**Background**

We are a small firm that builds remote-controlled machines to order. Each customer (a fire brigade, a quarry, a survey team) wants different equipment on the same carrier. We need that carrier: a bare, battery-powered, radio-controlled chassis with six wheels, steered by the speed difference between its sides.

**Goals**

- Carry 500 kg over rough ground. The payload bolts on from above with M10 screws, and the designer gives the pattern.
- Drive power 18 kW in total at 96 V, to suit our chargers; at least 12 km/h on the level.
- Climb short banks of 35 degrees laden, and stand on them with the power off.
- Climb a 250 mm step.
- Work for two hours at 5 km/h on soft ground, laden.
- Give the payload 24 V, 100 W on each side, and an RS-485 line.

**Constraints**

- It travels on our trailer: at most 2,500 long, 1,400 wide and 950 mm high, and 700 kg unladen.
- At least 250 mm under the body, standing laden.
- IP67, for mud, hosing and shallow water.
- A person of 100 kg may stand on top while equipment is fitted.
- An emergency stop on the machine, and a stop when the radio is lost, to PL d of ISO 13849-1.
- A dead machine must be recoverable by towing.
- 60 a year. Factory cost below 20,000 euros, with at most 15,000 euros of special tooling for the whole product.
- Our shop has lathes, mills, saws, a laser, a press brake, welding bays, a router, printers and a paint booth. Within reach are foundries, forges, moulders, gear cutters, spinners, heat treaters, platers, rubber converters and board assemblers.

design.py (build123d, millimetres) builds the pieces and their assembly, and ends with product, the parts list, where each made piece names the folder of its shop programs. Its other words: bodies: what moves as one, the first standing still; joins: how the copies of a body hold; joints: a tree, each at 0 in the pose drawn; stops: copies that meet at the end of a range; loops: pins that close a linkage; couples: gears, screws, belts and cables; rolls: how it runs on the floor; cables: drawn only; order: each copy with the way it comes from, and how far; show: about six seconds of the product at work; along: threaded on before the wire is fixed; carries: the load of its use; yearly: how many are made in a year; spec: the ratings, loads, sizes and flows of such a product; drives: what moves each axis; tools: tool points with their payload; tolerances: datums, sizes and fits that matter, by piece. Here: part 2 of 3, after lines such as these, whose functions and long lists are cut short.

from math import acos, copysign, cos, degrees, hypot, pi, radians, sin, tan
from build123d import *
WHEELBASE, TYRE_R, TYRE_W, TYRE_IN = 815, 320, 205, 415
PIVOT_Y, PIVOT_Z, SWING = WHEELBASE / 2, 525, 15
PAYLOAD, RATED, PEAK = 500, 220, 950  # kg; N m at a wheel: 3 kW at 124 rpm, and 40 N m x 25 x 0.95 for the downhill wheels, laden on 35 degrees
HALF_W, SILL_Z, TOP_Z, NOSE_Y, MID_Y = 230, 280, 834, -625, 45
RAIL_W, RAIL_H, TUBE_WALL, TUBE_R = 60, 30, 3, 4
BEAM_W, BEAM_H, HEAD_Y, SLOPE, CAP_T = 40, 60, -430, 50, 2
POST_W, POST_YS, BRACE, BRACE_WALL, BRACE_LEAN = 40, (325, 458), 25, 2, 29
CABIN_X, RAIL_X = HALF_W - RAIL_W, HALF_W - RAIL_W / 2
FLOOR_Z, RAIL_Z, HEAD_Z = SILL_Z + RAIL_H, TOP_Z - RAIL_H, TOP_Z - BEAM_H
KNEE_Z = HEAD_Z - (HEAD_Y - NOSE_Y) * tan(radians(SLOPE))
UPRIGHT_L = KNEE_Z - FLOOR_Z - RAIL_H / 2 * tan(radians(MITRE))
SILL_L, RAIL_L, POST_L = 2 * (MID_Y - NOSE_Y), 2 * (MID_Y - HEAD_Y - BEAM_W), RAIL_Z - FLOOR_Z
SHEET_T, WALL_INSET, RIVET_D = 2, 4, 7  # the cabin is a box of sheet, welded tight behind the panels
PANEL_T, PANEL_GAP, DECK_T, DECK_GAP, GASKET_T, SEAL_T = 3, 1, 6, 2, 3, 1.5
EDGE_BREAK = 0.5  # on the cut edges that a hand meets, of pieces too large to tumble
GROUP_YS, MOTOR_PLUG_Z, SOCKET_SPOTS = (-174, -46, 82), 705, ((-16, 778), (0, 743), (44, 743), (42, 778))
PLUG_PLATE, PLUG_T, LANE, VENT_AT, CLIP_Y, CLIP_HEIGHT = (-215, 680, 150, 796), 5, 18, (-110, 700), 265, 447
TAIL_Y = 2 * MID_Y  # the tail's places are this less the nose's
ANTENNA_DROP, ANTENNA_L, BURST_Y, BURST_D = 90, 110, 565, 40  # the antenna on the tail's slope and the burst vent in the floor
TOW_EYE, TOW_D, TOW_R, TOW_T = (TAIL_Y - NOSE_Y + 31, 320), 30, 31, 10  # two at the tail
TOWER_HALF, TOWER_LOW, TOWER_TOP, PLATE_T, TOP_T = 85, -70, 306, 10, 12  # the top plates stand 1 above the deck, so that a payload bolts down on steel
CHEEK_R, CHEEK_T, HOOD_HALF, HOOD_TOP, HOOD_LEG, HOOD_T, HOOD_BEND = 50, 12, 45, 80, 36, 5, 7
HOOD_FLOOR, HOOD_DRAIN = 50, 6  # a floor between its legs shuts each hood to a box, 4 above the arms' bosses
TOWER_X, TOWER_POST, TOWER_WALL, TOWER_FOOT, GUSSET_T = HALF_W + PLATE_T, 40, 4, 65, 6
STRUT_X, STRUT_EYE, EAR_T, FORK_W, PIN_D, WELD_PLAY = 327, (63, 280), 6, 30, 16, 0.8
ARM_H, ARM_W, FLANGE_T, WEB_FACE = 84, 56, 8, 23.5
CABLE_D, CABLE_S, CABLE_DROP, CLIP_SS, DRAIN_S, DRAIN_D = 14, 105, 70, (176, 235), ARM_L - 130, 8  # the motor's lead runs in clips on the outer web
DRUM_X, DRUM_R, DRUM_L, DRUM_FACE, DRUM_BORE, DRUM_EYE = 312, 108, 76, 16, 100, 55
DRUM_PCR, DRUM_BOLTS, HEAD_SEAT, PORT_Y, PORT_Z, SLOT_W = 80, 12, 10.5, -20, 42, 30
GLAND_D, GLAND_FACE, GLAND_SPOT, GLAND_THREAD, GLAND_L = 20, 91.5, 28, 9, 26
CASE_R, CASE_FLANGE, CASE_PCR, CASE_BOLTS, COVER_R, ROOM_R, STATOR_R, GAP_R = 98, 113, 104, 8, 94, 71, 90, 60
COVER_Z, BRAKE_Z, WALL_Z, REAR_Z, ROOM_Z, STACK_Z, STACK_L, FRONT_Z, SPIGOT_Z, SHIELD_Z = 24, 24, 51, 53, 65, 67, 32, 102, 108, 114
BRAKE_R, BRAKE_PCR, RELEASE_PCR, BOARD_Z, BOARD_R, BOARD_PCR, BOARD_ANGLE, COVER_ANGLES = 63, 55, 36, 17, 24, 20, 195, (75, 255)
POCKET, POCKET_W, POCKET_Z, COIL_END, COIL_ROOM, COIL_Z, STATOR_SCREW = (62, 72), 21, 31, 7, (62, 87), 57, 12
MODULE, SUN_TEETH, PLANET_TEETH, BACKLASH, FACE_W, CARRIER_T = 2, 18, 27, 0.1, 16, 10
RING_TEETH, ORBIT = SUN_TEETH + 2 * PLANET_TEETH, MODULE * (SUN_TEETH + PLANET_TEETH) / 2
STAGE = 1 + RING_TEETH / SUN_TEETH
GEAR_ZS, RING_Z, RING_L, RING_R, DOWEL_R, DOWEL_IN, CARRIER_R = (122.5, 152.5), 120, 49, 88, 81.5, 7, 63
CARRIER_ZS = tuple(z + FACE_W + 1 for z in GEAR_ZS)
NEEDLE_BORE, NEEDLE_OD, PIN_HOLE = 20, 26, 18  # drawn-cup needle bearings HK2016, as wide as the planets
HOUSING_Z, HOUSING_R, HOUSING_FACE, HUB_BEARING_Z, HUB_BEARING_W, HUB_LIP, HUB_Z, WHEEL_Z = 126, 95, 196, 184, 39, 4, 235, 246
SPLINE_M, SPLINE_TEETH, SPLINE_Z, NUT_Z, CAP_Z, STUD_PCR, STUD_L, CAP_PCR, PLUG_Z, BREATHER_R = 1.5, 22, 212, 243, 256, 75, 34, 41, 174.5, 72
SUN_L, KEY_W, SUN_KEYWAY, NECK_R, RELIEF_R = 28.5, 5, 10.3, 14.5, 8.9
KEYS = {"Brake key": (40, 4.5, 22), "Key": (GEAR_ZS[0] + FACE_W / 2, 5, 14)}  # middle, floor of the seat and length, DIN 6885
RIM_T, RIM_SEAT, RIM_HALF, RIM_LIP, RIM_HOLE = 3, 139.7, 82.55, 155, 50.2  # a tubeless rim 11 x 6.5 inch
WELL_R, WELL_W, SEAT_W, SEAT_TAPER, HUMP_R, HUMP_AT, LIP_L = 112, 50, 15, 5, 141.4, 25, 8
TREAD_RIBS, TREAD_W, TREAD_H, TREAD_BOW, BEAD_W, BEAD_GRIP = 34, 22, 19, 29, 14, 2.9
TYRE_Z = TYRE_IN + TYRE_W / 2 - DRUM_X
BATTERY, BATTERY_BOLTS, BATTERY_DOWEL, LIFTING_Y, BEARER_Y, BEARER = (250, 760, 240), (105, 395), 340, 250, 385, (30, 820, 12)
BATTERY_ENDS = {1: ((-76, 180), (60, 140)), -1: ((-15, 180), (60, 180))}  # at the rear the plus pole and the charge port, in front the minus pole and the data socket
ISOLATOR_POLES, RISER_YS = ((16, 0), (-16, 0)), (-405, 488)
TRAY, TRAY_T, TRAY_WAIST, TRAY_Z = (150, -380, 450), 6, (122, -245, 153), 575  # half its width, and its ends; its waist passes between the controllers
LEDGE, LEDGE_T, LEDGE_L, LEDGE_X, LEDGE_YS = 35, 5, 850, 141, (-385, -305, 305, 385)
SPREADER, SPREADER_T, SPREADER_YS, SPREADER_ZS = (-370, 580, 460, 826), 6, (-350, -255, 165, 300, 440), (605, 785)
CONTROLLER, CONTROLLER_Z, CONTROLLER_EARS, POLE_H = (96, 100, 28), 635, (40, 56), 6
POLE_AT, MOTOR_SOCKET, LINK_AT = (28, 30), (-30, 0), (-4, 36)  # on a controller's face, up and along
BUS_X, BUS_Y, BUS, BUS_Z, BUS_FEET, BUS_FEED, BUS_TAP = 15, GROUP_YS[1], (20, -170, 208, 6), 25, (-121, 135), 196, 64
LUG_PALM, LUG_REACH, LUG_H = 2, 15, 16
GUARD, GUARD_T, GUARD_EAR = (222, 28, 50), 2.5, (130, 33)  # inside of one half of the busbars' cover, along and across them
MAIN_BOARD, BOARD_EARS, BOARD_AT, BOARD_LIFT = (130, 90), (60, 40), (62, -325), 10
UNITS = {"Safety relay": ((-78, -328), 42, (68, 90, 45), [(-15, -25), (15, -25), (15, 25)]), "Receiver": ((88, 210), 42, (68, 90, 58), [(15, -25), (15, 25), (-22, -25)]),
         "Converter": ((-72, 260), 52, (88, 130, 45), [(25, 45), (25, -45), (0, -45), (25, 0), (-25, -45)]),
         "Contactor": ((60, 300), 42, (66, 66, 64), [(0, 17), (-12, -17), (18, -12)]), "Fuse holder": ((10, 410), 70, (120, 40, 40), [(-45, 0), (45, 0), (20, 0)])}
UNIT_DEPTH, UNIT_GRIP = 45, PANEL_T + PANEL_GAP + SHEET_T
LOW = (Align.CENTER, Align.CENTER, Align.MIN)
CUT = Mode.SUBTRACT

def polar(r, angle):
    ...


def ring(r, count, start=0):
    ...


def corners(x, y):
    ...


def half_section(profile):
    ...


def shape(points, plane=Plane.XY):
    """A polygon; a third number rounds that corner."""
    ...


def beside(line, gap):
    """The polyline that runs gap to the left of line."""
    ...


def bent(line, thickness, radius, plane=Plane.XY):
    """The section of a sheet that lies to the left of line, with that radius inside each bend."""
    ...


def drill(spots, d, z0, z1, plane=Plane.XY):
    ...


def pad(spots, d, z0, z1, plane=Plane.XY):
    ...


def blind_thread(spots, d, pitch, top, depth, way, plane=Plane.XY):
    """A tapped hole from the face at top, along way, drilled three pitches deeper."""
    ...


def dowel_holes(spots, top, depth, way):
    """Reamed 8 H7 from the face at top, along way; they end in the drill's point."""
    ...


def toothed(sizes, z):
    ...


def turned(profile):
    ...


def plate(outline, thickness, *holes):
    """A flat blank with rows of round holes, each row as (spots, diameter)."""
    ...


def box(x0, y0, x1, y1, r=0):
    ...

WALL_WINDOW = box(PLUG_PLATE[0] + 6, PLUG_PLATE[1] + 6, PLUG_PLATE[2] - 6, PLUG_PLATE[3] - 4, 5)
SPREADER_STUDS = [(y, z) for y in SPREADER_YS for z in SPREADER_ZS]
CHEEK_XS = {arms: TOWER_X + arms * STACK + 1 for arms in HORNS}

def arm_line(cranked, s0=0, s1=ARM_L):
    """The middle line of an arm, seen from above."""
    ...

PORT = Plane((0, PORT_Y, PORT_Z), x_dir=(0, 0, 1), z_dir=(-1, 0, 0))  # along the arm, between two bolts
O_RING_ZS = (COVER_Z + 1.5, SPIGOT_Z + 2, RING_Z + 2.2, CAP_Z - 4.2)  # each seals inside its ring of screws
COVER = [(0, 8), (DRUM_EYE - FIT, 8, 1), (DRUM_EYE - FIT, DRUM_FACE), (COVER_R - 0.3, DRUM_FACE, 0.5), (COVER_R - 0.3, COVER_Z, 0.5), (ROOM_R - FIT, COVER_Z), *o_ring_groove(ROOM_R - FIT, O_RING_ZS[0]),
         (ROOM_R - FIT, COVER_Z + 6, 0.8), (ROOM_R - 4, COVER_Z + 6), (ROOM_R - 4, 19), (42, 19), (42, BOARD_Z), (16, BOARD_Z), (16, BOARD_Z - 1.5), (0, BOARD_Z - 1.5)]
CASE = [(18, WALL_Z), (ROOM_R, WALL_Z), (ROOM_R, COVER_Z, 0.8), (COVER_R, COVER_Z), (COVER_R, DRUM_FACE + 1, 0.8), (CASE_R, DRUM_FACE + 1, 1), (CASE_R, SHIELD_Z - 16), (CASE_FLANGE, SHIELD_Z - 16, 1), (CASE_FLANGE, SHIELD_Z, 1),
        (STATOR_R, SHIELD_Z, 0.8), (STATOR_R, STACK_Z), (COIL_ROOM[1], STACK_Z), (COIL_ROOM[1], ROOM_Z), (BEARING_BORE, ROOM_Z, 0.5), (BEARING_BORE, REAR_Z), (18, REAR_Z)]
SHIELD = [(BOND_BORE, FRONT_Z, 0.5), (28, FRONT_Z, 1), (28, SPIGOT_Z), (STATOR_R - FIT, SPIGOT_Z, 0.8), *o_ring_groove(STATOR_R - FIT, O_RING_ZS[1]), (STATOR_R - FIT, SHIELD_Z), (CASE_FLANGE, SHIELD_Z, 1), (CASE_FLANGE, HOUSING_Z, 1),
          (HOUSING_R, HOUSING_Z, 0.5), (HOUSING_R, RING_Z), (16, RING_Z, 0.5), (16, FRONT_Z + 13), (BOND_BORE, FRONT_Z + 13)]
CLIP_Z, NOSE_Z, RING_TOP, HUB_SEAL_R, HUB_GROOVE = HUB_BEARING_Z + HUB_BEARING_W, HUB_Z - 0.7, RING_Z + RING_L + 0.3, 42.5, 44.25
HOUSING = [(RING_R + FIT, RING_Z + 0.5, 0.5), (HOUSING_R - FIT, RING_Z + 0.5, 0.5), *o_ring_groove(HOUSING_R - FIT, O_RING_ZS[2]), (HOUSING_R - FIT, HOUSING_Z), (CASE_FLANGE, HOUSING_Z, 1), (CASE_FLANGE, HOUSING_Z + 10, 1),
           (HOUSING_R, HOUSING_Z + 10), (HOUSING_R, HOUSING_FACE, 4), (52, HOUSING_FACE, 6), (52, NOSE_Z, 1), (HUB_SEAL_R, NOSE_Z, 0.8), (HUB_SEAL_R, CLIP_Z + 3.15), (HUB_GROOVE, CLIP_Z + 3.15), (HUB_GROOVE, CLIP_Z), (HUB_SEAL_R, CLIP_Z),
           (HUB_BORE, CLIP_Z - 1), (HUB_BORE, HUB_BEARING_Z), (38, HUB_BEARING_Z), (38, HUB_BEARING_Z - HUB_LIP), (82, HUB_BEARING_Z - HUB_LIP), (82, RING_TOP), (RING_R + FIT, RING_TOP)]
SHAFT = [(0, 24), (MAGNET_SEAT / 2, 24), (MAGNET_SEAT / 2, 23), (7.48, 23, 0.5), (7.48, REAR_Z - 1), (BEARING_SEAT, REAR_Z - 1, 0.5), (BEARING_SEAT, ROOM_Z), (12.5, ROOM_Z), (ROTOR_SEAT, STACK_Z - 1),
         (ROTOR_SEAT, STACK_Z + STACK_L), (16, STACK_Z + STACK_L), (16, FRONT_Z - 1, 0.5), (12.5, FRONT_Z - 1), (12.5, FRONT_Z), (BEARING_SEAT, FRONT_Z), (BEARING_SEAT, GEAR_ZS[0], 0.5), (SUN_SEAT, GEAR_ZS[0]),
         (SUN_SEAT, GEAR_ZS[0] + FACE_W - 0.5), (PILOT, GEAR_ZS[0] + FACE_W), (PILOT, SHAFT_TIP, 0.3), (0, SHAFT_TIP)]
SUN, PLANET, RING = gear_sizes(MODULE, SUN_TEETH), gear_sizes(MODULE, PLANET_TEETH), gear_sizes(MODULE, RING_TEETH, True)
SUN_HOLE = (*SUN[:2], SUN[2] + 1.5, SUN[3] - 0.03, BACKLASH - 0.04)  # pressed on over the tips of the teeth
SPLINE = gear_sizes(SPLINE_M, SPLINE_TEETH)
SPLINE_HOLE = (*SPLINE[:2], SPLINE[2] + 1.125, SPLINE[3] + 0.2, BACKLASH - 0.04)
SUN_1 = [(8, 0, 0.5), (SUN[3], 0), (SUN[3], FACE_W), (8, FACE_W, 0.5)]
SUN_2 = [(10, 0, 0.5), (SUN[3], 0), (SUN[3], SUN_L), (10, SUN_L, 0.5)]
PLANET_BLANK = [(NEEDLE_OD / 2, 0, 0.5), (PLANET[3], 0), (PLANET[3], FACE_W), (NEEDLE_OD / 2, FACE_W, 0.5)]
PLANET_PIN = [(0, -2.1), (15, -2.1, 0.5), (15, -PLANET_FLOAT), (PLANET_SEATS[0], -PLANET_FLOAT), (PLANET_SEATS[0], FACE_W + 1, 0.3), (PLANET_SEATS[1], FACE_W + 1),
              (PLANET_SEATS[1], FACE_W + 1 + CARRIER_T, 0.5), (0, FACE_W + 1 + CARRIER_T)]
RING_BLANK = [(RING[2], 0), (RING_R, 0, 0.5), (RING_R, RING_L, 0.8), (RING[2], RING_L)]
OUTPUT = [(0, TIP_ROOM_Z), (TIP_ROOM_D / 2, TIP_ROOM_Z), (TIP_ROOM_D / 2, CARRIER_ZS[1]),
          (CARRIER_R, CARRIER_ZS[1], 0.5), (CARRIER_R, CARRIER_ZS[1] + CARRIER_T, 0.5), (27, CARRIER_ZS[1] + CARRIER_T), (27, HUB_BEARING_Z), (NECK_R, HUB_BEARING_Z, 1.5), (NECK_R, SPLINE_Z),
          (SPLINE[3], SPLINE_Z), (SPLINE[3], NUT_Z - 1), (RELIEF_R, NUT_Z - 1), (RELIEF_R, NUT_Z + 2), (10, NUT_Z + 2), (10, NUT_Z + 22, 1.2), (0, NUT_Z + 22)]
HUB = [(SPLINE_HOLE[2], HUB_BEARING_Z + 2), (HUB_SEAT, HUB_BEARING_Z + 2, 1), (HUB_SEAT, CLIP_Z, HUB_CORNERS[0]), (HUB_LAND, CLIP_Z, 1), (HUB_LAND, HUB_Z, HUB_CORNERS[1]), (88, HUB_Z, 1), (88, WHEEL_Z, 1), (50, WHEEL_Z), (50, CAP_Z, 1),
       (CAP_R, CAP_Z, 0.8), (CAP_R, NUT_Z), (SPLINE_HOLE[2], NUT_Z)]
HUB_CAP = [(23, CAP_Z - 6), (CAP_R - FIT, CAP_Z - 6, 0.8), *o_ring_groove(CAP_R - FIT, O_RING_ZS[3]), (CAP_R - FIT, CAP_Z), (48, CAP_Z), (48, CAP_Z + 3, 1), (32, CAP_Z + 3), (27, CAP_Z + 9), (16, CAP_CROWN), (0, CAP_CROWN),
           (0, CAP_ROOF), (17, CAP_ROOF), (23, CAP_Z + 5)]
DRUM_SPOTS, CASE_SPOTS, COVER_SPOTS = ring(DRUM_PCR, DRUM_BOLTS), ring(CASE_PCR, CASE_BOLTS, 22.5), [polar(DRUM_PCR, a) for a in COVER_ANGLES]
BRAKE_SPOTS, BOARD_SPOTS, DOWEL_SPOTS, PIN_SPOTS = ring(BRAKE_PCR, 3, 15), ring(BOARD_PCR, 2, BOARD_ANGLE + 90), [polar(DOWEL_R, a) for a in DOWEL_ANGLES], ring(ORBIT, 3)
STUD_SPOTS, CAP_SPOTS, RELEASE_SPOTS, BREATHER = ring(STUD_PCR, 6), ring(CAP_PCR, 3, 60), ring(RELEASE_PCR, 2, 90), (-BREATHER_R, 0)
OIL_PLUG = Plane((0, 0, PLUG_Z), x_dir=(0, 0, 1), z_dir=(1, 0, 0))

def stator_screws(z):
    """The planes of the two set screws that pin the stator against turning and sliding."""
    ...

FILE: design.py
def make_motor_case():
    with BuildPart() as part:
        revolve(half_section(CASE), Axis.Z)
        blind_thread(DRUM_SPOTS, 10, 1.5, COVER_Z, 19, 1)
        blind_thread(COVER_SPOTS, 5, 0.8, COVER_Z, 10, 1)
        drill(BRAKE_SPOTS, 5, WALL_Z, ROOM_Z)
        drill(CASE_SPOTS, 8, SHIELD_Z - 16, SHIELD_Z)
        revolve(half_section(box(COIL_ROOM[0], COIL_Z, COIL_ROOM[1], ROOM_Z)), Axis.Z, mode=CUT)
        with BuildSketch(Plane.XY.offset(POCKET_Z)):  # the way for the leads, from the gland to the winding and the brake
            with Locations((-sum(POCKET) / 2, PORT_Y)):
                SlotCenterToCenter(POCKET[1] - POCKET[0], POCKET_W)
        extrude(amount=ROOM_Z - POCKET_Z, mode=CUT)
        drill([(0, 0)], GLAND_D, POCKET[1], CASE_R, PORT)
        drill([(0, 0)], GLAND_SPOT, GLAND_FACE, CASE_R, PORT)
        for plane in stator_screws(STACK_Z):
            drill([(0, 0)], 6, STATOR_R - 1, CASE_R, plane)
    return part.part


def make_end_shield():
    with BuildPart() as part:
        revolve(half_section(SHIELD), Axis.Z)
        drill(CASE_SPOTS, 9, SHIELD_Z, HOUSING_Z)
        dowel_holes(DOWEL_SPOTS, RING_Z, DOWEL_IN, -1)
    return part.part


def make_gear_housing():
    with BuildPart() as part:
        revolve(half_section(HOUSING), Axis.Z)
        drill(CASE_SPOTS, 9, HOUSING_Z, HOUSING_Z + 10)
        drill([(0, 0)], 8, CARRIER_R, HOUSING_R, OIL_PLUG)
        drill([BREATHER], 6, HUB_BEARING_Z - HUB_LIP, HOUSING_FACE)  # toward the pivot, above the oil
    return part.part


def make_motor_shaft():
    with BuildPart() as part:
        revolve(half_section(SHAFT), Axis.Z)
        for z, floor, length in KEYS.values():
            with BuildSketch(Plane.YZ.offset(floor)):
                with Locations((0, z)):
                    SlotOverall(length, KEY_W, rotation=90)
            extrude(amount=KEY_W, mode=CUT)
    return part.part


def gear(blank, sizes, keyway=0):
    with BuildPart() as part:
        revolve(half_section([(r + (r == sizes[3]), *rest) for r, *rest in blank]), Axis.Z)
        extrude(toothed(sizes, 0), blank[2][1], mode=Mode.INTERSECT)
        if keyway:
            extrude(shape(box(0, -KEY_W / 2, keyway, KEY_W / 2)), FACE_W, mode=CUT)
    return part.part


def make_first_sun():
    return gear(SUN_1, SUN, SUN_KEYWAY)


def make_second_sun():
    return gear(SUN_2, SUN)


def make_planet():
    return gear(PLANET_BLANK, PLANET)


def make_planet_pin():
    return turned(PLANET_PIN)


def make_ring_gear():
    """Its dowel holes go right through: they are reamed in one pass with those of its end shield, and the two stay a pair."""
    with BuildPart() as part:
        revolve(half_section([(r - (r == RING[2]), *rest) for r, *rest in RING_BLANK]), Axis.Z)
        extrude(toothed(RING, 0), RING_L, mode=CUT)
        drill(DOWEL_SPOTS, 8, 0, RING_L)
    return part.part


CARRIER_BLANK = [(SUN_HOLE[2], 0), (CARRIER_R, 0, 0.5), (CARRIER_R, CARRIER_T, 0.5), (SUN_HOLE[2], CARRIER_T)]


def make_first_carrier():
    with BuildPart() as part:
        revolve(half_section([(r - (r == SUN_HOLE[2]), *rest) for r, *rest in CARRIER_BLANK]), Axis.Z)
        extrude(toothed(SUN_HOLE, 0), CARRIER_T, mode=CUT)
        drill(PIN_SPOTS, PIN_HOLE, 0, CARRIER_T)
    return part.part


def make_output_carrier():
    with BuildPart() as part:
        revolve(half_section([(NECK_R if r == SPLINE[3] else r, *rest) for r, *rest in OUTPUT]), Axis.Z)
        extrude(toothed(SPLINE, SPLINE_Z), NUT_Z - 1 - SPLINE_Z)
        drill(PIN_SPOTS, PIN_HOLE, CARRIER_ZS[1], HUB_BEARING_Z)
    return part.part


def make_wheel_hub():
    with BuildPart() as part:
        revolve(half_section([(r - (r == SPLINE_HOLE[2]), *rest) for r, *rest in HUB]), Axis.Z)
        extrude(toothed(SPLINE_HOLE, HUB_BEARING_Z), NUT_Z - HUB_BEARING_Z, mode=CUT)
        drill(STUD_SPOTS, 13, HUB_Z, WHEEL_Z)
        blind_thread(CAP_SPOTS, 5, 0.8, CAP_Z, 9, -1)
    return part.part


def make_hub_cap():
    with BuildPart() as part:
        revolve(half_section(HUB_CAP), Axis.Z)
        drill(CAP_SPOTS, 5.5, CAP_Z, CAP_Z + 3)
    return part.part


def make_sensor_board():
    with BuildPart() as part:
        Cylinder(BOARD_R, 1.6, align=LOW)
        drill(BOARD_SPOTS, 3.2, 0, 1.6)
    return part.part


def make_stator():
    with BuildPart() as part:
        revolve(half_section([(GAP_R + 0.7, 0), (STATOR_R + 0.04, 0, 0.5), (STATOR_R + 0.04, STACK_L, 0.5), (GAP_R + 0.7, STACK_L)]), Axis.Z)
        with Locations((0, 0, STACK_L / 2)), PolarLocations(GAP_R + 14, 18):  # coils
            Box(21, 19, STACK_L + 2 * COIL_END)
        for plane in stator_screws(0):
            drill([(0, 0)], 6.2, CASE_R - STATOR_SCREW, CASE_R, plane)
    return part.part


def make_rotor():
    with BuildPart() as part:
        Cylinder(GAP_R, STACK_L, align=LOW)
        drill([(0, 0)], 26, 0, STACK_L)
        drill(ring(36, 10), 16, 0, STACK_L)
    return part.part


ARMATURE = (WALL_Z - 14, WALL_Z - 7)


def make_brake_body():
    with BuildPart() as part:
        revolve(half_section([(14, BRAKE_Z), (BRAKE_R, BRAKE_Z, 3), (BRAKE_R, WALL_Z), (14, WALL_Z), (14, WALL_Z - 2), (50, WALL_Z - 2), (50, ARMATURE[1]), (14, ARMATURE[1])]), Axis.Z)
        drill(BRAKE_SPOTS, 5.5, BRAKE_Z, WALL_Z)
        drill(BRAKE_SPOTS, 9.5, BRAKE_Z, BRAKE_Z + 6)
        drill(RELEASE_SPOTS, 5.5, BRAKE_Z, ARMATURE[0])
        drill(RELEASE_SPOTS, 5, *ARMATURE)
    return part.part


def make_brake_disc():
    with BuildPart() as part:
        revolve(half_section([(7.5, 28), (13, 28), (13, WALL_Z - 6.8), (49, WALL_Z - 6.8), (49, WALL_Z - 2.2), (13, WALL_Z - 2.2), (13, REAR_Z - 1), (7.5, REAR_Z - 1)]), Axis.Z)
        extrude(shape(box(0, -KEY_W / 2, 9.8, KEY_W / 2)), REAR_Z, mode=CUT)
    return part.part


def key(name):
    with BuildPart() as part:
        with BuildSketch(Plane.YZ):
            SlotOverall(KEYS[name][2], KEY_W, rotation=90)
        extrude(amount=KEY_W)
    return part.part


def open_ring(bore, outside, thickness, mouth):
    with BuildPart() as part:
        Cylinder(outside / 2, thickness, align=LOW)
        drill([(0, 0)], bore, 0, thickness)
        extrude(shape(box(0, -mouth / 2, outside, mouth / 2)), thickness, mode=CUT)
    return part.part


def o_ring(seat):
    """2 mm cord, as it lies in a bore of that radius."""
    with BuildPart() as part:
        Torus(seat - 0.8, 1)
    return part.part


# ================================================================ wheel
def rim_edge(depth):
    """Hump, tapered seat, flange and turned-out lip, on the hollow side of a half whose flange lies at that depth."""
    face, toe = depth - RIM_T, RIM_SEAT - SEAT_W * tan(radians(SEAT_TAPER))
    return [(r - RIM_T, z) for r, z in ((HUMP_R, face - HUMP_AT), (toe, face - SEAT_W), (RIM_SEAT, depth), (RIM_LIP, depth), (RIM_LIP, depth + LIP_L))]


# The halves lie back to back and are welded all round in the well. Inflated to 1 bar they bear 75 MPa; 2.5 bar at most to seat the beads.
RIM_BEND = 5
OUTER_DISH = [(RIM_HOLE, 0), (WELL_R, 0), *rim_edge(TYRE_Z + RIM_HALF - WHEEL_Z - RIM_T)]
INNER_DISH = [(RIM_HOLE, 0), (WELL_R - RIM_T, 0), (WELL_R - RIM_T, WELL_W), *rim_edge(WHEEL_Z - TYRE_Z + RIM_HALF + RIM_T)]
WELL_SIDE = Vector(*OUTER_DISH[2]) - Vector(*OUTER_DISH[1])
VALVE = Rot(0, 0, -30) * Pos(WELL_R, 0, 0) * Rot(0, -Vector(1, 0).get_angle(WELL_SIDE), 0) * Pos(WELL_SIDE.length / 2 - 1.5, 0, 0)


def rim_half(dish, valve):
    with BuildPart() as part:
        revolve(bent(dish[::-1], RIM_T, RIM_BEND, Plane.XZ), Axis.Z)
        chamfer(part.faces().sort_by(Axis.Z)[-1].edges(), EDGE_BREAK)
        drill(STUD_SPOTS, 13, -RIM_T, 0)
        if valve:
            drill([(0, 0)], 11.5, -2 * RIM_T, RIM_T, Plane(VALVE))
    return part.part


def make_outer_rim():
    return rim_half(OUTER_DISH, True)


def make_inner_rim():
    return rim_half(INNER_DISH, False)


def make_tyre():
    w, crown, bead, guard = TYRE_W / 2, TYRE_R - TREAD_H, RIM_HALF, RIM_LIP + 0.5
    outside = [(RIM_SEAT - BEAD_GRIP, bead - BEAD_W), (RIM_SEAT - BEAD_GRIP, bead, RIM_BEND + BEAD_GRIP), (guard, bead, RIM_BEND + RIM_T), (guard, bead + RIM_T + LIP_L), (158, w, 2), (crown, w, 13)]
    inside = [(crown - 8, w - 8, 10), (170, w - 8), (162, bead - 8), (150, bead - BEAD_W)]
    half = outside + [(r, -z, *rest) for r, z, *rest in outside[::-1]], [(r, -z, *rest) for r, z, *rest in inside[::-1]] + inside
    with BuildPart() as rib:
        revolve(half_section([(crown - 3, 10 - w), (crown, 10 - w), (TYRE_R, 26 - w), (TYRE_R, w - 26), (crown, w - 10), (crown - 3, w - 10)]), Axis.Z)
        with BuildSketch(Plane.YZ):
            with BuildLine():
                for y in (0, -TREAD_W):
                    ThreePointArc((y, -w), (y + TREAD_BOW, 0), (y, w))
                for z in (-w, w):
                    Line((0, z), (-TREAD_W, z))
            make_face()
        extrude(amount=TYRE_R + 1, dir=(1, 0, 0), mode=Mode.INTERSECT)
    with BuildPart() as part:
        revolve(shape(half[0] + half[1], Plane.XZ), Axis.Z)
        with PolarLocations(0, TREAD_RIBS):
            add(rib.part)
    return part.part


# ================================================================ electrics
TRAY_HOLES = [(s * LEDGE_X, MID_Y + y) for s in (-1, 1) for y in LEDGE_YS]
CONTROLLER_SPOTS = [(y0 + y, CONTROLLER_Z + z) for y0 in GROUP_YS for z, y in corners(*CONTROLLER_EARS)]
UNIT_SPOTS = [(x + s * span, y) for (x, y), span, _, _ in UNITS.values() for s in (-1, 1)]
BOARD_POSTS = [(BOARD_AT[0] + x, BOARD_AT[1] + y) for x, y in corners(*BOARD_EARS)]
# The minus bar is the plus bar turned end for end, and so are the two halves of their cover.
BUS_SPOTS = [(s * BUS_X, BUS_Y + s * y) for s in (1, -1) for y in BUS_FEET]
GUARD_EARS = [(GUARD_EAR[0], s * GUARD_EAR[1]) for s in (-1, 1)]
GUARD_SPOTS = [(across, BUS_Y + e * along) for e in (1, -1) for along, across in GUARD_EARS]
LUG_YS = [y - BUS_Y + e * POLE_AT[1] for y in GROUP_YS for e in (-1, 1)]
BUS_TAPS = [*LUG_YS, BUS_TAP, BUS_FEED]
BATTERY_DOWELS = [(s * BATTERY_BOLTS[0], s * BATTERY_DOWEL) for s in (1, -1)]


def make_tray():
    (half, front, rear), (waist, start, end) = TRAY, TRAY_WAIST
    side = [(half, front), (half, start), (waist, start), (waist, end), (half, end), (half, rear)]
    outline = [(x, y, 6) for x, y in side] + [(-x, y, 6) for x, y in side[::-1]]
    return plate(outline, TRAY_T, (TRAY_HOLES, 5.5), (UNIT_SPOTS + GUARD_SPOTS, 5), (BUS_SPOTS, 6), (BOARD_POSTS, 3))


def make_heat_spreader():
    """Bedded in thermal paste on the side wall, it gives the 270 W of three controllers to the air outside."""
    with BuildPart() as part:
        extrude(shape(box(*SPREADER, 8)), SPREADER_T)
        extrude(shape(WALL_WINDOW), SPREADER_T, mode=CUT)
        drill(SPREADER_STUDS, 6.6, 0, SPREADER_T)
        drill(CONTROLLER_SPOTS, 5, 0, SPREADER_T)
    return part.part


def make_busbar():
    w, y0, y1, t = BUS
    return plate(box(-w / 2, y0, w / 2, y1, 3), t, ([(0, y) for y in BUS_FEET], 6.6), ([(0, y) for y in BUS_TAPS], 6))


def make_busbar_cover():
    """It shuts both bars and their lugs in, with a barrier between the poles; the leads leave through its roof."""
    length, half, h = GUARD
    with BuildPart() as part:
        extrude(shape([(0.3, -half - GUARD_T), (length + GUARD_T, -half - GUARD_T, 4), (length + GUARD_T, half + GUARD_T, 4), (0.3, half + GUARD_T)]), h + GUARD_T)
        pad(GUARD_EARS, 13, 0, h + GUARD_T)
        for s in (-1, 1):
            extrude(shape(box(0, s * GUARD_T / 2, length, s * half)), h, mode=CUT)
        drill(GUARD_EARS, 5.5, 0, h + GUARD_T)
        for taps, d in ((LUG_YS, 13), ([BUS_TAP], 7), ([BUS_FEED], 18)):
            drill([(abs(y + LUG_REACH), -copysign(BUS_X, y + LUG_REACH)) for y in taps], d, h, h + GUARD_T)
    return part.part


def make_main_board():
    return plate(box(-MAIN_BOARD[0] / 2, -MAIN_BOARD[1] / 2, MAIN_BOARD[0] / 2, MAIN_BOARD[1] / 2), 1.6, (corners(*BOARD_EARS), 3.2))


def make_battery():
    w, length, h = BATTERY
    with BuildPart() as part:
        extrude(shape(box(-w / 2, -length / 2, w / 2, length / 2, 8)), h)
        Box(w - 16, BEARER[1], 5, align=LOW)
        drill(corners(*BATTERY_BOLTS), 9, 0, 5)
        with Locations(*BATTERY_DOWELS):
            add(turned([(0, 0), (7, 0), (4.4, 3), (4.4, 16), (0, 16)]), mode=CUT)
        with Locations(*((0, e * LIFTING_Y, h - 35) for e in (-1, 1))):  # lifting eyes: a bar across a pocket
            Box(60, 70, 35, align=LOW, mode=CUT)
        pad([(e * LIFTING_Y, h - 8) for e in (-1, 1)], 12, -31, 31, Plane.YZ)
        for end, (pole, socket) in BATTERY_ENDS.items():
            for spot, d, reach in ((pole, 24, 12), (socket, 16, 4)):  # both shrouded
                pad([spot], d, *sorted((-end * (length / 2 - 1), -end * (length / 2 + reach))), Plane.XZ)
    return part.part


def make_controller():
    w, length, h = CONTROLLER
    with BuildPart() as part:
        extrude(shape(box(-w / 2, -length / 2, w / 2, length / 2, 6)), h)
        Box(w, 2 * CONTROLLER_EARS[1] + 12, 5, align=LOW)
        drill(corners(*CONTROLLER_EARS), 5.5, 0, 5)
        pad([(x, e * y) for x, y in (POLE_AT, LINK_AT) for e in (-1, 1)], 12, h, h + POLE_H)  # shrouded supply poles; bus in and out
        with Locations((*MOTOR_SOCKET, h)):  # the keyed motor socket: three power contacts in a row, nine signal pins beside them
            Box(26, 50, POLE_H, align=LOW)
    return part.part


def footed(name):
    """A boxed unit on a foot with two holes, with terminals on top."""
    _, span, size, poles = UNITS[name]
    with BuildPart() as part:
        extrude(shape(box(-size[0] / 2, -size[1] / 2, size[0] / 2, size[1] / 2, min(size[:2]) / 5)), size[2])
        Box(2 * span + 14, 20, 5, align=LOW)
        drill([(-span, 0), (span, 0)], 5.5, 0, 5)
        pad(poles, 14, size[2], size[2] + POLE_H)
    return part.part


def make_safety_relay():
    return footed("Safety relay")


def make_receiver():
    return footed("Receiver")


def make_converter():
    return footed("Converter")


def make_contactor():
    return footed("Contactor")


def make_fuse_holder():
    return footed("Fuse holder")


def spacer(af, d, length, stud):
    """A hexagon pillar, tapped above, with a stud below."""
    with BuildPart() as part:
        with BuildSketch():
            RegularPolygon(af / 2, 6, major_radius=False)
        extrude(amount=length)
        pad([(0, 0)], d, -stud, 0)
        drill([(0, 0)], d, length - 2 * d, length)
    return part.part


def make_motor_connector():
    """An elbow gland: the lead's crimped contacts pass it, and click into their keyed plug in the cabin. Drawn solid"""
    with BuildPart() as part:
        revolve(half_section([(0, -PLUG_T - 6), (12.5, -PLUG_T - 6), (12.5, 0), (15, 0), (15, 5), (13, 5), (13, 25, 3), (0, 25)]), Axis.Z)
        pad([(0, 13)], 20, 0, 28, Plane.XZ)  # swivel outlet
    return part.part


def make_payload_socket():
    with BuildPart() as part:
        revolve(half_section([(0, -PLUG_T - 4), (8, -PLUG_T - 4), (8, 0), (8.5, 0), (8.5, 10), (10, 10), (10, 22, 3), (0, 22)]), Axis.Z)
        with BuildSketch():
            RegularPolygon(10, 6, major_radius=False)
        extrude(amount=5)
    return part.part


def panel_unit(head):
    """A unit for a 22 mm panel hole: its head above z = 0, its threaded barrel behind."""
    return turned([(0, -UNIT_DEPTH), (10.5, -UNIT_DEPTH, 1), (10.5, -18), (11, -18), (11, 0), *head])


def make_stop_collar():
    return panel_unit([(21, 0), (21, 9, 3), (8, 9), (8, -12), (0, -12)])


def make_stop_head():
    return turned([(0, -6), (7.95, -6), (7.95, 15), (20, 15, 1), (20, 23), (17, 27), (9, 29), (0, 29)])


def make_power_button():
    return panel_unit([(17, 0), (17, 8, 2), (13, 8), (13, 12, 1.5), (0, 12)])


def make_isolator():
    with BuildPart() as part:
        revolve(half_section([(0, -UNIT_DEPTH + POLE_H), (28, -UNIT_DEPTH + POLE_H, 3), (28, -UNIT_GRIP), (11, -UNIT_GRIP), (11, 10), (9, 10), (9, 26, 2), (0, 26)]), Axis.Z)
        pad(ISOLATOR_POLES, 16, -UNIT_DEPTH, -UNIT_DEPTH + POLE_H)
    return part.part


def make_charge_socket():
    return panel_unit([(18, 0), (18, 4), (15, 4), (15, 18, 2), (0, 18)])


def make_antenna():
    return panel_unit([(16, 0), (16, 5, 1), (10, 12), (7.5, 35), (6, ANTENNA_L, 3), (0, ANTENNA_L)])


def make_drive_gland():
    bore = CABLE_D / 2
    with BuildPart() as part:
        revolve(half_section([(bore, -GLAND_THREAD), (GLAND_D / 2, -GLAND_THREAD, 0.8), (GLAND_D / 2, 7), (11.5, 7), (11.5, GLAND_L, 3), (bore, GLAND_L)]), Axis.Z)
        for z, high in ((0, 4), (7, 11)):
            with BuildSketch(Plane.XY.offset(z)):
                RegularPolygon(12, 6, major_radius=False)
                Circle(bore, mode=CUT)
            extrude(amount=high)
    return part.part


def make_grease_nipple():
    with BuildPart() as part:
        revolve(half_section([(0, -5.5), (3, -5.5, 0.5), (3, 3), (2.2, 4), (2.2, 5.5), (3.25, 7), (3.25, 9.5, 1.2), (0, 9.5)]), Axis.Z)
        with BuildSketch():
            RegularPolygon(3.5, 6, major_radius=False)
        extrude(amount=3)
    return part.part


def make_burst_vent():
    return turned([(0, -10), (BURST_D / 2, -10, 1), (BURST_D / 2, 0), (27, 0), (27, 14, 3), (0, 14)])


def make_cable_clip():
    with BuildPart() as part:
        extrude(shape(box(-11, 0, 11, LANE + 6, 2), Plane.XZ), 7, both=True)
        drill([(0, LANE)], CABLE_D, -7, 7, Plane.XZ)
        with Locations((0, 0, LANE)):
            Box(CABLE_D - 3, 14, 7, align=LOW, mode=CUT)
        drill([(0, 0)], 4.92, 0, 10)
        drill([(0, 0)], 9.5, 0, 1.2)
    return part.part


def cable_lug(barrel):
    """A ring for M6, with its crimp barrel turned up."""
    with BuildPart() as part:
        with BuildSketch():
            SlotCenterPoint((0, LUG_REACH / 2), (0, 0), barrel)
        extrude(amount=LUG_PALM)
        pad([(0, LUG_REACH)], barrel - 1, LUG_PALM, LUG_H)
        drill([(0, 0)], 6.4, 0, LUG_PALM)
    return part.part


def vent(d, length):
    return turned([(0, -length), (d / 2, -length), (d / 2, 0), (8, 0), (8, 6, 2), (0, 6)])


# ================================================================ standard parts
def socket_screw(d, length, head, af, deep):
    with BuildPart() as part:
        revolve(half_section([(0, -length), (d / 2, -length, min(0.6, d / 10)), *head]), Axis.Z)
        with BuildSketch(Plane.XY.offset(head[-1][1])):
            RegularPolygon(af / 2, 6, major_radius=False)
        extrude(amount=-deep, mode=CUT)
    return part.part


def cap_screw(d, length):
    head, af = {3: (5.5, 2.5), 5: (8.5, 4), 6: (10, 5), 8: (13, 6), 10: (16, 8), 12: (18, 10)}[d]
    return socket_screw(d, length, [(d / 2, 0), (head / 2, 0), (head / 2, d, d / 10), (0, d)], af, d / 2)


def button_screw(d, length):
    head, high, af = {5: (9.5, 2.75, 3), 6: (10.5, 3.3, 4)}[d]
    return socket_screw(d, length, [(d / 2, 0), (head / 2, 0), (head / 2, 0.4), (head / 2 - 0.5, 0.4 * high), (0.45 * d, high), (0, high)], af, high / 2)


def sunk_screw(length):
    return socket_screw(5, length, [(2.5, -3.1), (5.6, 0), (0, 0)], 3, 2)


def nut(d, af, high):
    with BuildPart() as part:
        with BuildSketch():
            RegularPolygon(af / 2, 6, major_radius=False)
        extrude(amount=high)
        revolve(half_section([(d / 2, 0), (af / 2, 0), (0.6 * af, 0.07 * af), (0.6 * af, high - 0.07 * af), (af / 2, high), (d / 2, high)]), Axis.Z, mode=Mode.INTERSECT)
    return part.part


def dowel(d, length):
    return turned([(0, 0), (d / 2, 0, d / 10), (d / 2, length, d / 10), (0, length)])


def make_rivet_nut():
    r = RIVET_D / 2
    return turned([(0, -16), (r, -16, 0.5), (r, 0), (5, 0), (5, PANEL_GAP), (2.75, PANEL_GAP), (2.75, -5), (2.5, -5), (2.5, -14.5), (0, -14.5)])


def make_wheel_stud():
    return turned([(0, -4), (10, -4, 1), (10, 0), (6.54, 0), (6.54, WHEEL_Z - HUB_Z - 1), (6, WHEEL_Z - HUB_Z), (6, STUD_L, 1), (0, STUD_L)])


# ================================================================ where each copy stands, what it moves with, how it is joined, and when it goes in
PLACES, BODIES, JOINS, JOINTS, COUPLES, LOOPS, STOPS, DRIVES, CABLES, WHEELS = {}, {"frame": []}, [], [], [], [], [], [], [], []
X, Y, Z = Vector(1, 0, 0), Vector(0, 1, 0), Vector(0, 0, 1)
FLIP = Rot(180, 0, 0)


def place(piece, body, *spots):
    """Adds copies of a piece to a body, and gives their names."""
    PLACES.setdefault(piece, []).extend(spots)
    names = [f"{piece}-{k + 1}" for k in range(len(PLACES[piece]) - len(spots), len(PLACES[piece]))]
    BODIES.setdefault(body, []).extend(names)
    return names


def frame_at(origin, x_dir, z_dir):
    return Plane(origin, x_dir=x_dir, z_dir=z_dir).location


def over(base, spots, z, turn=Rot()):
    return [base * Pos(x, y, z) * turn for x, y in spots]


def way_of(base, local):
    return (base * Pos(local)).position - base.position


def put(names, way, travel):
    return {"put": list(names), "from": tuple(way), "travel": travel}


def put_along(names, *moves):
    return {"put": list(names), "path": [tuple(move) for move in moves]}


def group(name, steps, way, travel, **more):
    return [{"group": name, "steps": steps}, {**put(["@" + name], way, travel), **more}]


def join(kind, firsts, seconds):
    JOINS.extend([a, b, kind] for a in firsts for b in seconds)


def pair(kind, firsts, seconds):
    JOINS.extend([a, b, kind] for a, b in zip(firsts, seconds))


def hinge(name, on, base, **more):
    JOINTS.append({"name": name, "type": "hinge", "on": on, "moves": name, "at": tuple(base.position), "axis": (1, 0, 0), **more})


def run(body, points, radius, base=Pos()):
    """Cable points along a polyline, with its corners rounded."""
    points = [(base * Pos(p)).position for p in points]
    ways = [(b - a).normalized() for a, b in zip(points, points[1:])]
    through = [(points[0], ways[0])]
    for corner, a, b in zip(points[1:], ways, ways[1:]):
        lead = radius * tan(radians(a.get_angle(b)) / 2)
        through += [(corner - a * lead, a), (corner + b * lead, b)]
    through.append((points[-1], ways[-1]))
    return [[body, tuple(p), tuple(w)] for k, (p, w) in enumerate(through) if k == 0 or (p - through[k - 1][0]).length > 2]


def cable(d, colour, through):
    CABLES.append({"d": d, "finish": colour + " rubber", "through": through})


ENDS = (Pos(), Pos(0, TAIL_Y, 0) * Rot(0, 0, 180))  # nose and tail; also the left and the right side of what is alike fore and aft
UP_SLOPE = Vector(0, *polar(1, SLOPE))
NOSE_FACE = frame_at((0, NOSE_Y, 0), X, -Y)
SLOPE_FACE = frame_at((0, NOSE_Y, KNEE_Z), X, X.cross(UP_SLOPE))
SIDES = (1, -1)
# name, way that the arm points, its wall connector, where its cable drops, and the height of the cable's run; the pivot at -y, then that at +y
RUNS = {-1: [("front", -1, GROUP_YS[0], -375, 620)], 1: [("middle", -1, GROUP_YS[1], 388, 590), ("rear", 1, GROUP_YS[2], 414, 620)]}


def clip_seats(s):
    """Each motor cable is held on its run along the wall, and again just above its loop."""
    spots = [spot for *_, drop_y, z in RUNS[-1] + RUNS[1] for spot in ((copysign(CLIP_Y, drop_y), z, Z), (drop_y, CLIP_HEIGHT, Y))]
    return [frame_at((s * CABIN_X, y, z), across, X * s) for y, z, across in spots]

def lay_frame():
    """Both trusses, the cabin's sheets and the cross members, welded tight in this order; seams under gaskets are ground flush."""
    at = lambda piece, *spots: place(piece, "frame", *spots)
    sills = at("Sill", *(frame_at((s * RAIL_X, NOSE_Y, SILL_Z + RAIL_H / 2), X, Y) for s in SIDES))
    feet = at("Foot beam", *(end * frame_at((CABIN_X, NOSE_Y + RAIL_H / 2, FLOOR_Z), Z, -X) for end in ENDS))
    bearers = at("Floor bearer", *(frame_at((-CABIN_X, MID_Y + k * BEARER_Y, SILL_Z + RAIL_H / 2), Y, X) for k in (-1, 0, 1)))
    floor = at("Floor", Pos(0, MID_Y, FLOOR_Z))
    rests = at("Battery bearer", *(end * Pos(BATTERY_BOLTS[0], MID_Y, FLOOR_Z + SHEET_T) for end in ENDS))
    heads = at("Head beam", *(end * frame_at((CAP_T - HALF_W, HEAD_Y + BEAM_W / 2, HEAD_Z + BEAM_H / 2), -Y, X) for end in ENDS))
    bulkheads = [at(piece, end * Pos(0, NOSE_Y, KNEE_Z))[0] for piece, end in zip(("End wall", "Tail wall"), ENDS)]
    pair("weld", 2 * bulkheads, feet + heads)
    join("weld", sills, feet + bearers)
    join("weld", floor, feet + rests + sills + bearers)
    steps, last, truss = [put(sills, Z, 50), put(feet + bearers, Z, 70), put(floor, Z, 40), put(rests, Z, 20)], [], {}
    for s, sill in zip(SIDES, sills):
        ends = list(zip(ENDS, (s, -s)))
        uprights = [at("Left upright" if k > 0 else "Right upright", end * Pos(k * RAIL_X, NOSE_Y + RAIL_H / 2, FLOOR_Z))[0] for end, k in ends]
        slopes = at("Slope tube", *(end * frame_at((k * RAIL_X, NOSE_Y + RAIL_H / 2, FLOOR_Z + UPRIGHT_L), X, UP_SLOPE) for end, k in ends))
        posts = at("Post", *(Pos(s * (HALF_W - RAIL_H / 2), y, FLOOR_Z) for y in (-POST_YS[0], *POST_YS)))
        short = at("Nose post", Pos(s * (HALF_W - RAIL_H / 2), -POST_YS[1], FLOOR_Z))
        braces = at("Diagonal", *(Pos(s * (HALF_W - BRACE / 2), e * 15, FLOOR_Z) * Rot(0, 0, 90 - 90 * e) * Rot(-BRACE_LEAN, 0, 0) for e in (-1, 1)))
        rail = at("Top rail", ENDS[s < 0] * frame_at((RAIL_X, MID_Y - RAIL_L / 2, TOP_Z - RAIL_H / 2), X, Y))
        wall = at("Side wall", frame_at((s * (CABIN_X - SHEET_T / 2) - SHEET_T / 2, 0, 0), Y, X))
        plugs = at("Connector plate", frame_at((s * (CABIN_X + PLUG_T / 2) - PLUG_T / 2, 0, 0), Y, X))
        ledge = at("Tray ledge", frame_at((s * (CABIN_X - SHEET_T), MID_Y, TRAY_Z), -X * s, -Y * s))
        caps = at("Beam cap", *(end * frame_at((k * (HALF_W - CAP_T), HEAD_Y + BEAM_W / 2, HEAD_Z + BEAM_H / 2), Y, X * k) for end, k in ends))
        studs = at("Clip stud", *clip_seats(s))
        clinched = at("Wall stud", *(frame_at((s * CABIN_X, y, z), Y, -X * s) for y, z in SPREADER_STUDS))
        tow_eye = at("Tow eye", frame_at((s * (HALF_W + TOW_T / 2) - TOW_T / 2, 0, 0), Y, X))
        join("press", clinched, wall)
        join("weld", tow_eye, [sill, uprights[1]])
        join("weld", [sill], uprights + posts + short + braces)
        join("weld", rail, posts + braces + heads)
        join("weld", wall, floor + rail + uprights + slopes + plugs + ledge + bulkheads + heads + feet)
        join("weld", studs, wall)
        join("weld", short, slopes[:1])
        for firsts, seconds in ((uprights, feet), (uprights, slopes), (slopes, heads), (caps, heads)):
            pair("weld", firsts, seconds)
        steps += [put(uprights + posts + short, Z, 60), put(slopes, Z, 60), put(rail, Z, 60), *group(f"{wall[0]} with studs", [put(wall, Z, 20), put(clinched, X * s, 20)], Z, 560),
                  put(plugs + studs, X * s, 70), put(braces, X * s, 40), put(ledge, -X * s, 40)]
        last.append(put(caps + tow_eye, X * s, 20))
        truss[s] = {-1: posts[:1] + short + rail, 1: posts[1:] + rail}
    steps += [put(heads, Z, 70), put(bulkheads[:1], -Y, 50), put(bulkheads[1:], Y, 50), *last]
    return steps, truss


def lay_bracket(s, end, arms, tubes):
    """A corner bracket: the pivot's fork below, the struts' ears above. It is welded and bored on the bench, before it goes on the frame."""
    at = lambda piece, *spots: place(piece, "frame", *spots)
    origin, out, name = Vector(0, end * PIVOT_Y, PIVOT_Z), X * s, ("Front", "Rear")[arms - 1]
    upright = lambda x, thickness, ahead=1: frame_at(origin + X * (s * (x + thickness / 2) - ahead * thickness / 2), Y * ahead, X * ahead)
    ways = (-1, 1)[:arms]
    back = at("Pivot plate", upright(HALF_W, PLATE_T))
    anchor = at("Pivot nut", frame_at(origin + out * HALF_W, Y, -out))
    cover = at(name + " hood", frame_at(origin + out * TOWER_X + Z * HOOD_TOP, Y * s, out))
    floor = at(name + " hood floor", frame_at(origin + out * TOWER_X + Z * HOOD_FLOOR, out, Z))
    cheek = at("Cheek", upright(CHEEK_XS[arms], CHEEK_T))
    props = at("Bracket post", *(Pos(origin + out * (TOWER_X + TOWER_POST / 2) + Y * e * (TOWER_HALF - TOWER_POST / 2) + Z * TOWER_FOOT) for e in (-1, 1)))
    gussets = at("Gusset", *(frame_at(origin + Y * (e * (HOOD_HALF - HOOD_T - HOOD_BEND - GUSSET_T / 2) + s * GUSSET_T / 2), out, -Y * s) for e in ways))
    top = at(name + " top plate", frame_at(origin + Z * (TOWER_TOP + TOP_T * (s > 0)), out, -Z * s))
    ears = at("Strut ear", *(upright(x, EAR_T, e) for e in ways for x in (STRUT_X - FORK_W / 2, STRUT_X + FORK_W / 2 - EAR_T)))
    join("weld", back, anchor + tubes + cover + props + gussets + top)
    join("weld", cover, cheek + gussets + props)
    join("weld", floor, cover + back + cheek)
    join("weld", top, props + gussets + ears)
    boxed = group(f"{cover[0]} with floor", [put(cover, Z, 20), put(floor, -Z, 20)], out, 30)
    steps = [put(back, out, 30), put(anchor, -out, 30), *boxed, put(gussets, Z, 30), put(props, Z, 30), put(top, Z, 30), put(ears, -Z, 30), put(cheek, out, 30)]
    return group(f"bracket on {back[0]}", steps, out, 40)


def lay_drive(name, base):
    """One hub drive in the drum of an arm: motor, brake, sensor, two planetary stages and hub."""
    arm, wheel, rotor, carrier = (f"{name} {part}" for part in ("arm", "wheel", "rotor", "carrier"))
    out, across = way_of(base, Z), way_of(base, X)
    z = lambda height: base * Pos(0, 0, height)
    fixed = lambda piece, *spots: place(piece, arm, *spots)
    case, cover, shield, housing = (fixed(piece, base) for piece in ("Motor case", "Sensor cover", "End shield", "Gear housing"))
    stator, brake, gear_ring = fixed("Stator", z(STACK_Z)), fixed("Brake body", base), fixed("Ring gear", z(RING_Z))
    outer, inner = fixed("Motor bearing outer", z(REAR_Z), z(FRONT_Z)), place("Motor bearing inner", rotor, z(REAR_Z), z(FRONT_Z))
    shaft_seal, hub_seal, clip = fixed("Motor seal", z(RING_Z - 5)), fixed("Hub seal", z(NOSE_Z - 8)), fixed("Hub circlip", z(CLIP_Z))
    rings = [fixed(piece, z(height + 1.35)) for piece, height in zip(("Cover O-ring", "Shield O-ring", "Housing O-ring"), O_RING_ZS)]
    cap_ring, wave = place("Cap O-ring", wheel, z(O_RING_ZS[3] + 1.35)), fixed("Wave washer", z(FRONT_Z + 12))
    dowels, board = fixed("Ring dowel", *over(base, DOWEL_SPOTS, RING_Z - DOWEL_IN)), fixed("Sensor board", z(BOARD_Z))
    breathers, gland = fixed("Drive vent", z(COVER[0][1]) * FLIP, base * Pos(*BREATHER, HOUSING_FACE)), fixed("Drive gland", base * PORT.location * Pos(0, 0, GLAND_FACE))
    releases, set_screws = fixed("Release plug", *over(base, RELEASE_SPOTS, COVER[0][1], FLIP)), [base * plane.location * Pos(0, 0, CASE_R) for plane in stator_screws(STACK_Z)]
    oil_plug = fixed("Oil plug", base * OIL_PLUG.location * Pos(0, 0, HOUSING_R))
    shaft, magnets, disc = place("Motor shaft", rotor, base), place("Rotor", rotor, z(STACK_Z)), place("Brake disc", rotor, base)
    keys = [place(piece, rotor, base * Pos(floor, 0, height))[0] for piece, (height, floor, _) in KEYS.items()]
    magnet, sun = place("Sensor magnet", rotor, z(SHAFT[0][1] - 2.5)), place("First sun", rotor, z(GEAR_ZS[0]))
    thrust = place("Thrust washer", rotor, z(CARRIER_ZS[0] - 1), z(CARRIER_ZS[1] - 1.25))
    spider, second = place("First carrier", carrier, z(CARRIER_ZS[0])), place("Second sun", carrier, z(CARRIER_ZS[0]))
    pilots = place("Bush", carrier, z(CARRIER_ZS[0]), z(CARRIER_ZS[0] + SUN_L - 12))
    output, hub, cap = (place(piece, wheel, base) for piece in ("Output carrier", "Wheel hub", "Hub cap"))
    race, cone = fixed("Hub bearing outer", z(HUB_BEARING_Z)), place("Hub bearing inner", wheel, z(HUB_BEARING_Z))
    studs = place("Wheel stud", wheel, *over(base, STUD_SPOTS, HUB_Z))
    hinge(wheel, arm, z(HUB_BEARING_Z + HUB_BEARING_W / 2))
    hinge(carrier, arm, z(CARRIER_ZS[0] + SUN_L / 2))
    hinge(rotor, arm, z(STACK_Z))
    stages = []
    for k, (body, holder, driver, turning) in enumerate(((carrier, spider, sun, rotor), (wheel, output, second, carrier))):
        pins, washers = place("Planet pin", body, *over(base, PIN_SPOTS, GEAR_ZS[k])), place("Planet washer", body, *over(base, PIN_SPOTS, GEAR_ZS[k] + FACE_W))
        planets, needles = [], []
        for n in range(3):
            planet, spot = f"{name} planet {3 * k + n + 1}", z(GEAR_ZS[k]) * Rot(0, 0, 120 * n) * Pos(ORBIT, 0, 0)
            planets += place("Planet", planet, spot)
            needles += place("Needle bearing", planet, spot)
            hinge(planet, body, spot * Pos(0, 0, FACE_W / 2))
            COUPLES.append({"follows": planet, "drive": body, "ratio": -RING_TEETH / PLANET_TEETH, "between": [planets[-1], *gear_ring]})
        COUPLES.append({"follows": turning, "drive": body, "ratio": STAGE, "between": [*driver, planets[0]], "planet": True})
        pair("press", needles, planets)
        join("press", pins, holder)
        stages.append([put(washers, -out, 10), *group(f"{name} planets {k + 1}", [put(planets, out, 20), put(needles, out, 20)], -out, 30), put(pins, -out, 35)])
    for firsts, seconds in ((outer[:1] + stator, case), (shaft_seal + dowels, shield), (magnets + inner + sun, shaft), (pilots + spider, second), (race + hub_seal, housing), (studs + cone, hub)):
        join("press", firsts, seconds)
    pair("glue", magnet + outer[1:], shaft + shield)  # the front bearing slides in, and the wave washer preloads it while its compound sets
    DRIVES.append({"joint": wheel, "by": stator + magnets, "rated": RATED, "peak": PEAK, "speed": 744, "brake": True})
    lead = lambda d, colour, radius, *points: cable(d, colour, run(arm, [(-x, PORT_Y + y, height) for x, y, height in points], radius, base))
    back, coils = GLAND_FACE - GLAND_THREAD, STACK_Z - COIL_END
    for dy in (-4.6, 0, 4.6):
        lead(4.5, "orange", 14, (back, dy, PORT_Z + 1), (68, dy, PORT_Z + 1), (68, dy, coils))
    lead(2, "white", 7, (back, 0, PORT_Z + 5.5), (74, 0, PORT_Z + 5.5), (74, 0, coils))
    lead(3, "black", 10, (back, 3, PORT_Z - 3.5), ((BRAKE_R**2 - (PORT_Y + 3) ** 2) ** 0.5, 3, PORT_Z - 3.5))
    lead(2.5, "grey", 7.7, (back, 0, PORT_Z - 5), (62, 0, PORT_Z - 5), (62, 0, BRAKE_Z - 2.5), (BOARD_R - 2, 14, BRAKE_Z - 2.5))
    rotor_steps = [put(shaft, out, 20), put(magnets, -out, 90), put(outer[1:] + inner[1:], out, 70), put(magnet, -out, 10), put(keys[:1], across, 10)]
    shield_steps = [put(shield, out, 20), put(wave, -out, 20), put(shaft_seal, out, 20), put(rings[1], -out, 10)]
    carrier_steps = [put(second, out, 20), put(pilots[:1], -out, 20), put(pilots[1:], out, 20), put(spider, -out, 20), *stages[0]]
    hub_steps = [put(housing, out, 20), put(race + cone, out, 60), put(clip, out, 20), put(hub_seal, out, 15), put(rings[2], -out, 10), put(oil_plug, across, 15), put(breathers[1:], out, 15),
                 *group(f"{name} hub", [put(hub, out, 20), put(studs, -out, 45)], out, 60), *group(f"{name} output", [put(output, out, 20), *stages[1]], -out, 140),
                 put(place("Axle washer", wheel, z(NUT_Z)), out, 25), put(place("Axle nut", wheel, z(NUT_Z + 4)), out, 25),
                 *group(f"{name} cap", [put(cap, out, 20), put(cap_ring, -out, 10)], out, 25), put(place("Cap screw", wheel, *over(base, CAP_SPOTS, CAP_Z + 3)), out, 15)]
    cover_steps = [put(cover, out, 20), put(board, out, 15), put(fixed("Board screw", *over(base, BOARD_SPOTS, BOARD_Z + 1.6)), out, 15), put(breathers[:1] + releases, -out, 15), put(rings[0], out, 10)]
    return [put(case, out, 20), put(stator, out, 60), *(put(fixed("Stator screw", seat), way_of(seat, Z), 15) for seat in set_screws), put(outer[:1] + inner[:1], out, 70),
            *group(f"{name} rotor", rotor_steps, out, 100), *group(f"{name} shield", shield_steps, out, 70),
            put(keys[1:], across, 10), put(sun, out, 50), put(thrust[:1], out, 35), put(gear_ring, out, 55), put(dowels, out, 60), *group(f"{name} first stage", carrier_steps, out, 55), put(thrust[1:], out, 10),
            *group(f"{name} second stage", hub_steps, out, 60), put(fixed("Case bolt", *over(base, CASE_SPOTS, HOUSING_Z + 10)), out, 45),
            put(brake + disc, -out, 45), put(fixed("Brake screw", *over(base, BRAKE_SPOTS, BRAKE_Z + 6, FLIP)), -out, 45), put(gland, -across, 20),
            *group(f"{name} cover", cover_steps, -out, 20), put(fixed("Cover screw", *over(base, COVER_SPOTS, DRUM_FACE, FLIP)), -out, 25)]


def lay_wheel(name, base, clock):
    """The welded rim in its tyre, on the hub's studs."""
    at, out, base = lambda piece, *spots: place(piece, f"{name} wheel", *spots), way_of(base, Z), base * Rot(0, 0, clock)
    dish = base * Pos(0, 0, WHEEL_Z + 2 * RIM_T)
    tyre, inner, outer, valve = at("Tyre", base * Pos(0, 0, TYRE_Z)), at("Inner rim", base * Pos(0, 0, WHEEL_Z) * FLIP), at("Outer rim", dish), at("Valve", dish * VALVE)
    join("weld", outer, inner)
    join("press", tyre, inner + outer)
    join("press", valve, outer)
    WHEELS.append([f"{name} wheel", *tyre])
    steps = [put(inner, out, 20), put(outer, out, 50), put(valve, way_of(dish * VALVE, -Z), 35), put(tyre, out, 220)]  # the beads are levered over the flange by way of the well
    return [*group(f"{name} wheel", steps, out, 200), put(at("Wheel nut", *over(dish, STUD_SPOTS, 0)), out, 30)]


def on_web(cranked, s, lift=0):
    """The place in the lead's line on an arm's outer web, s from the pivot and lift above the web; its z points off the web."""
    line = beside(arm_line(cranked), WEB_FACE + lift)
    a, b = next((a, b) for a, b in zip(line, line[1:]) if s <= b[0])
    way = Vector(b[0] - a[0], 0, b[1] - a[1]).normalized()
    return frame_at(Vector(a[0], PORT_Y, a[1]) + way * ((s - a[0]) / way.X), Y, way.cross(Y))
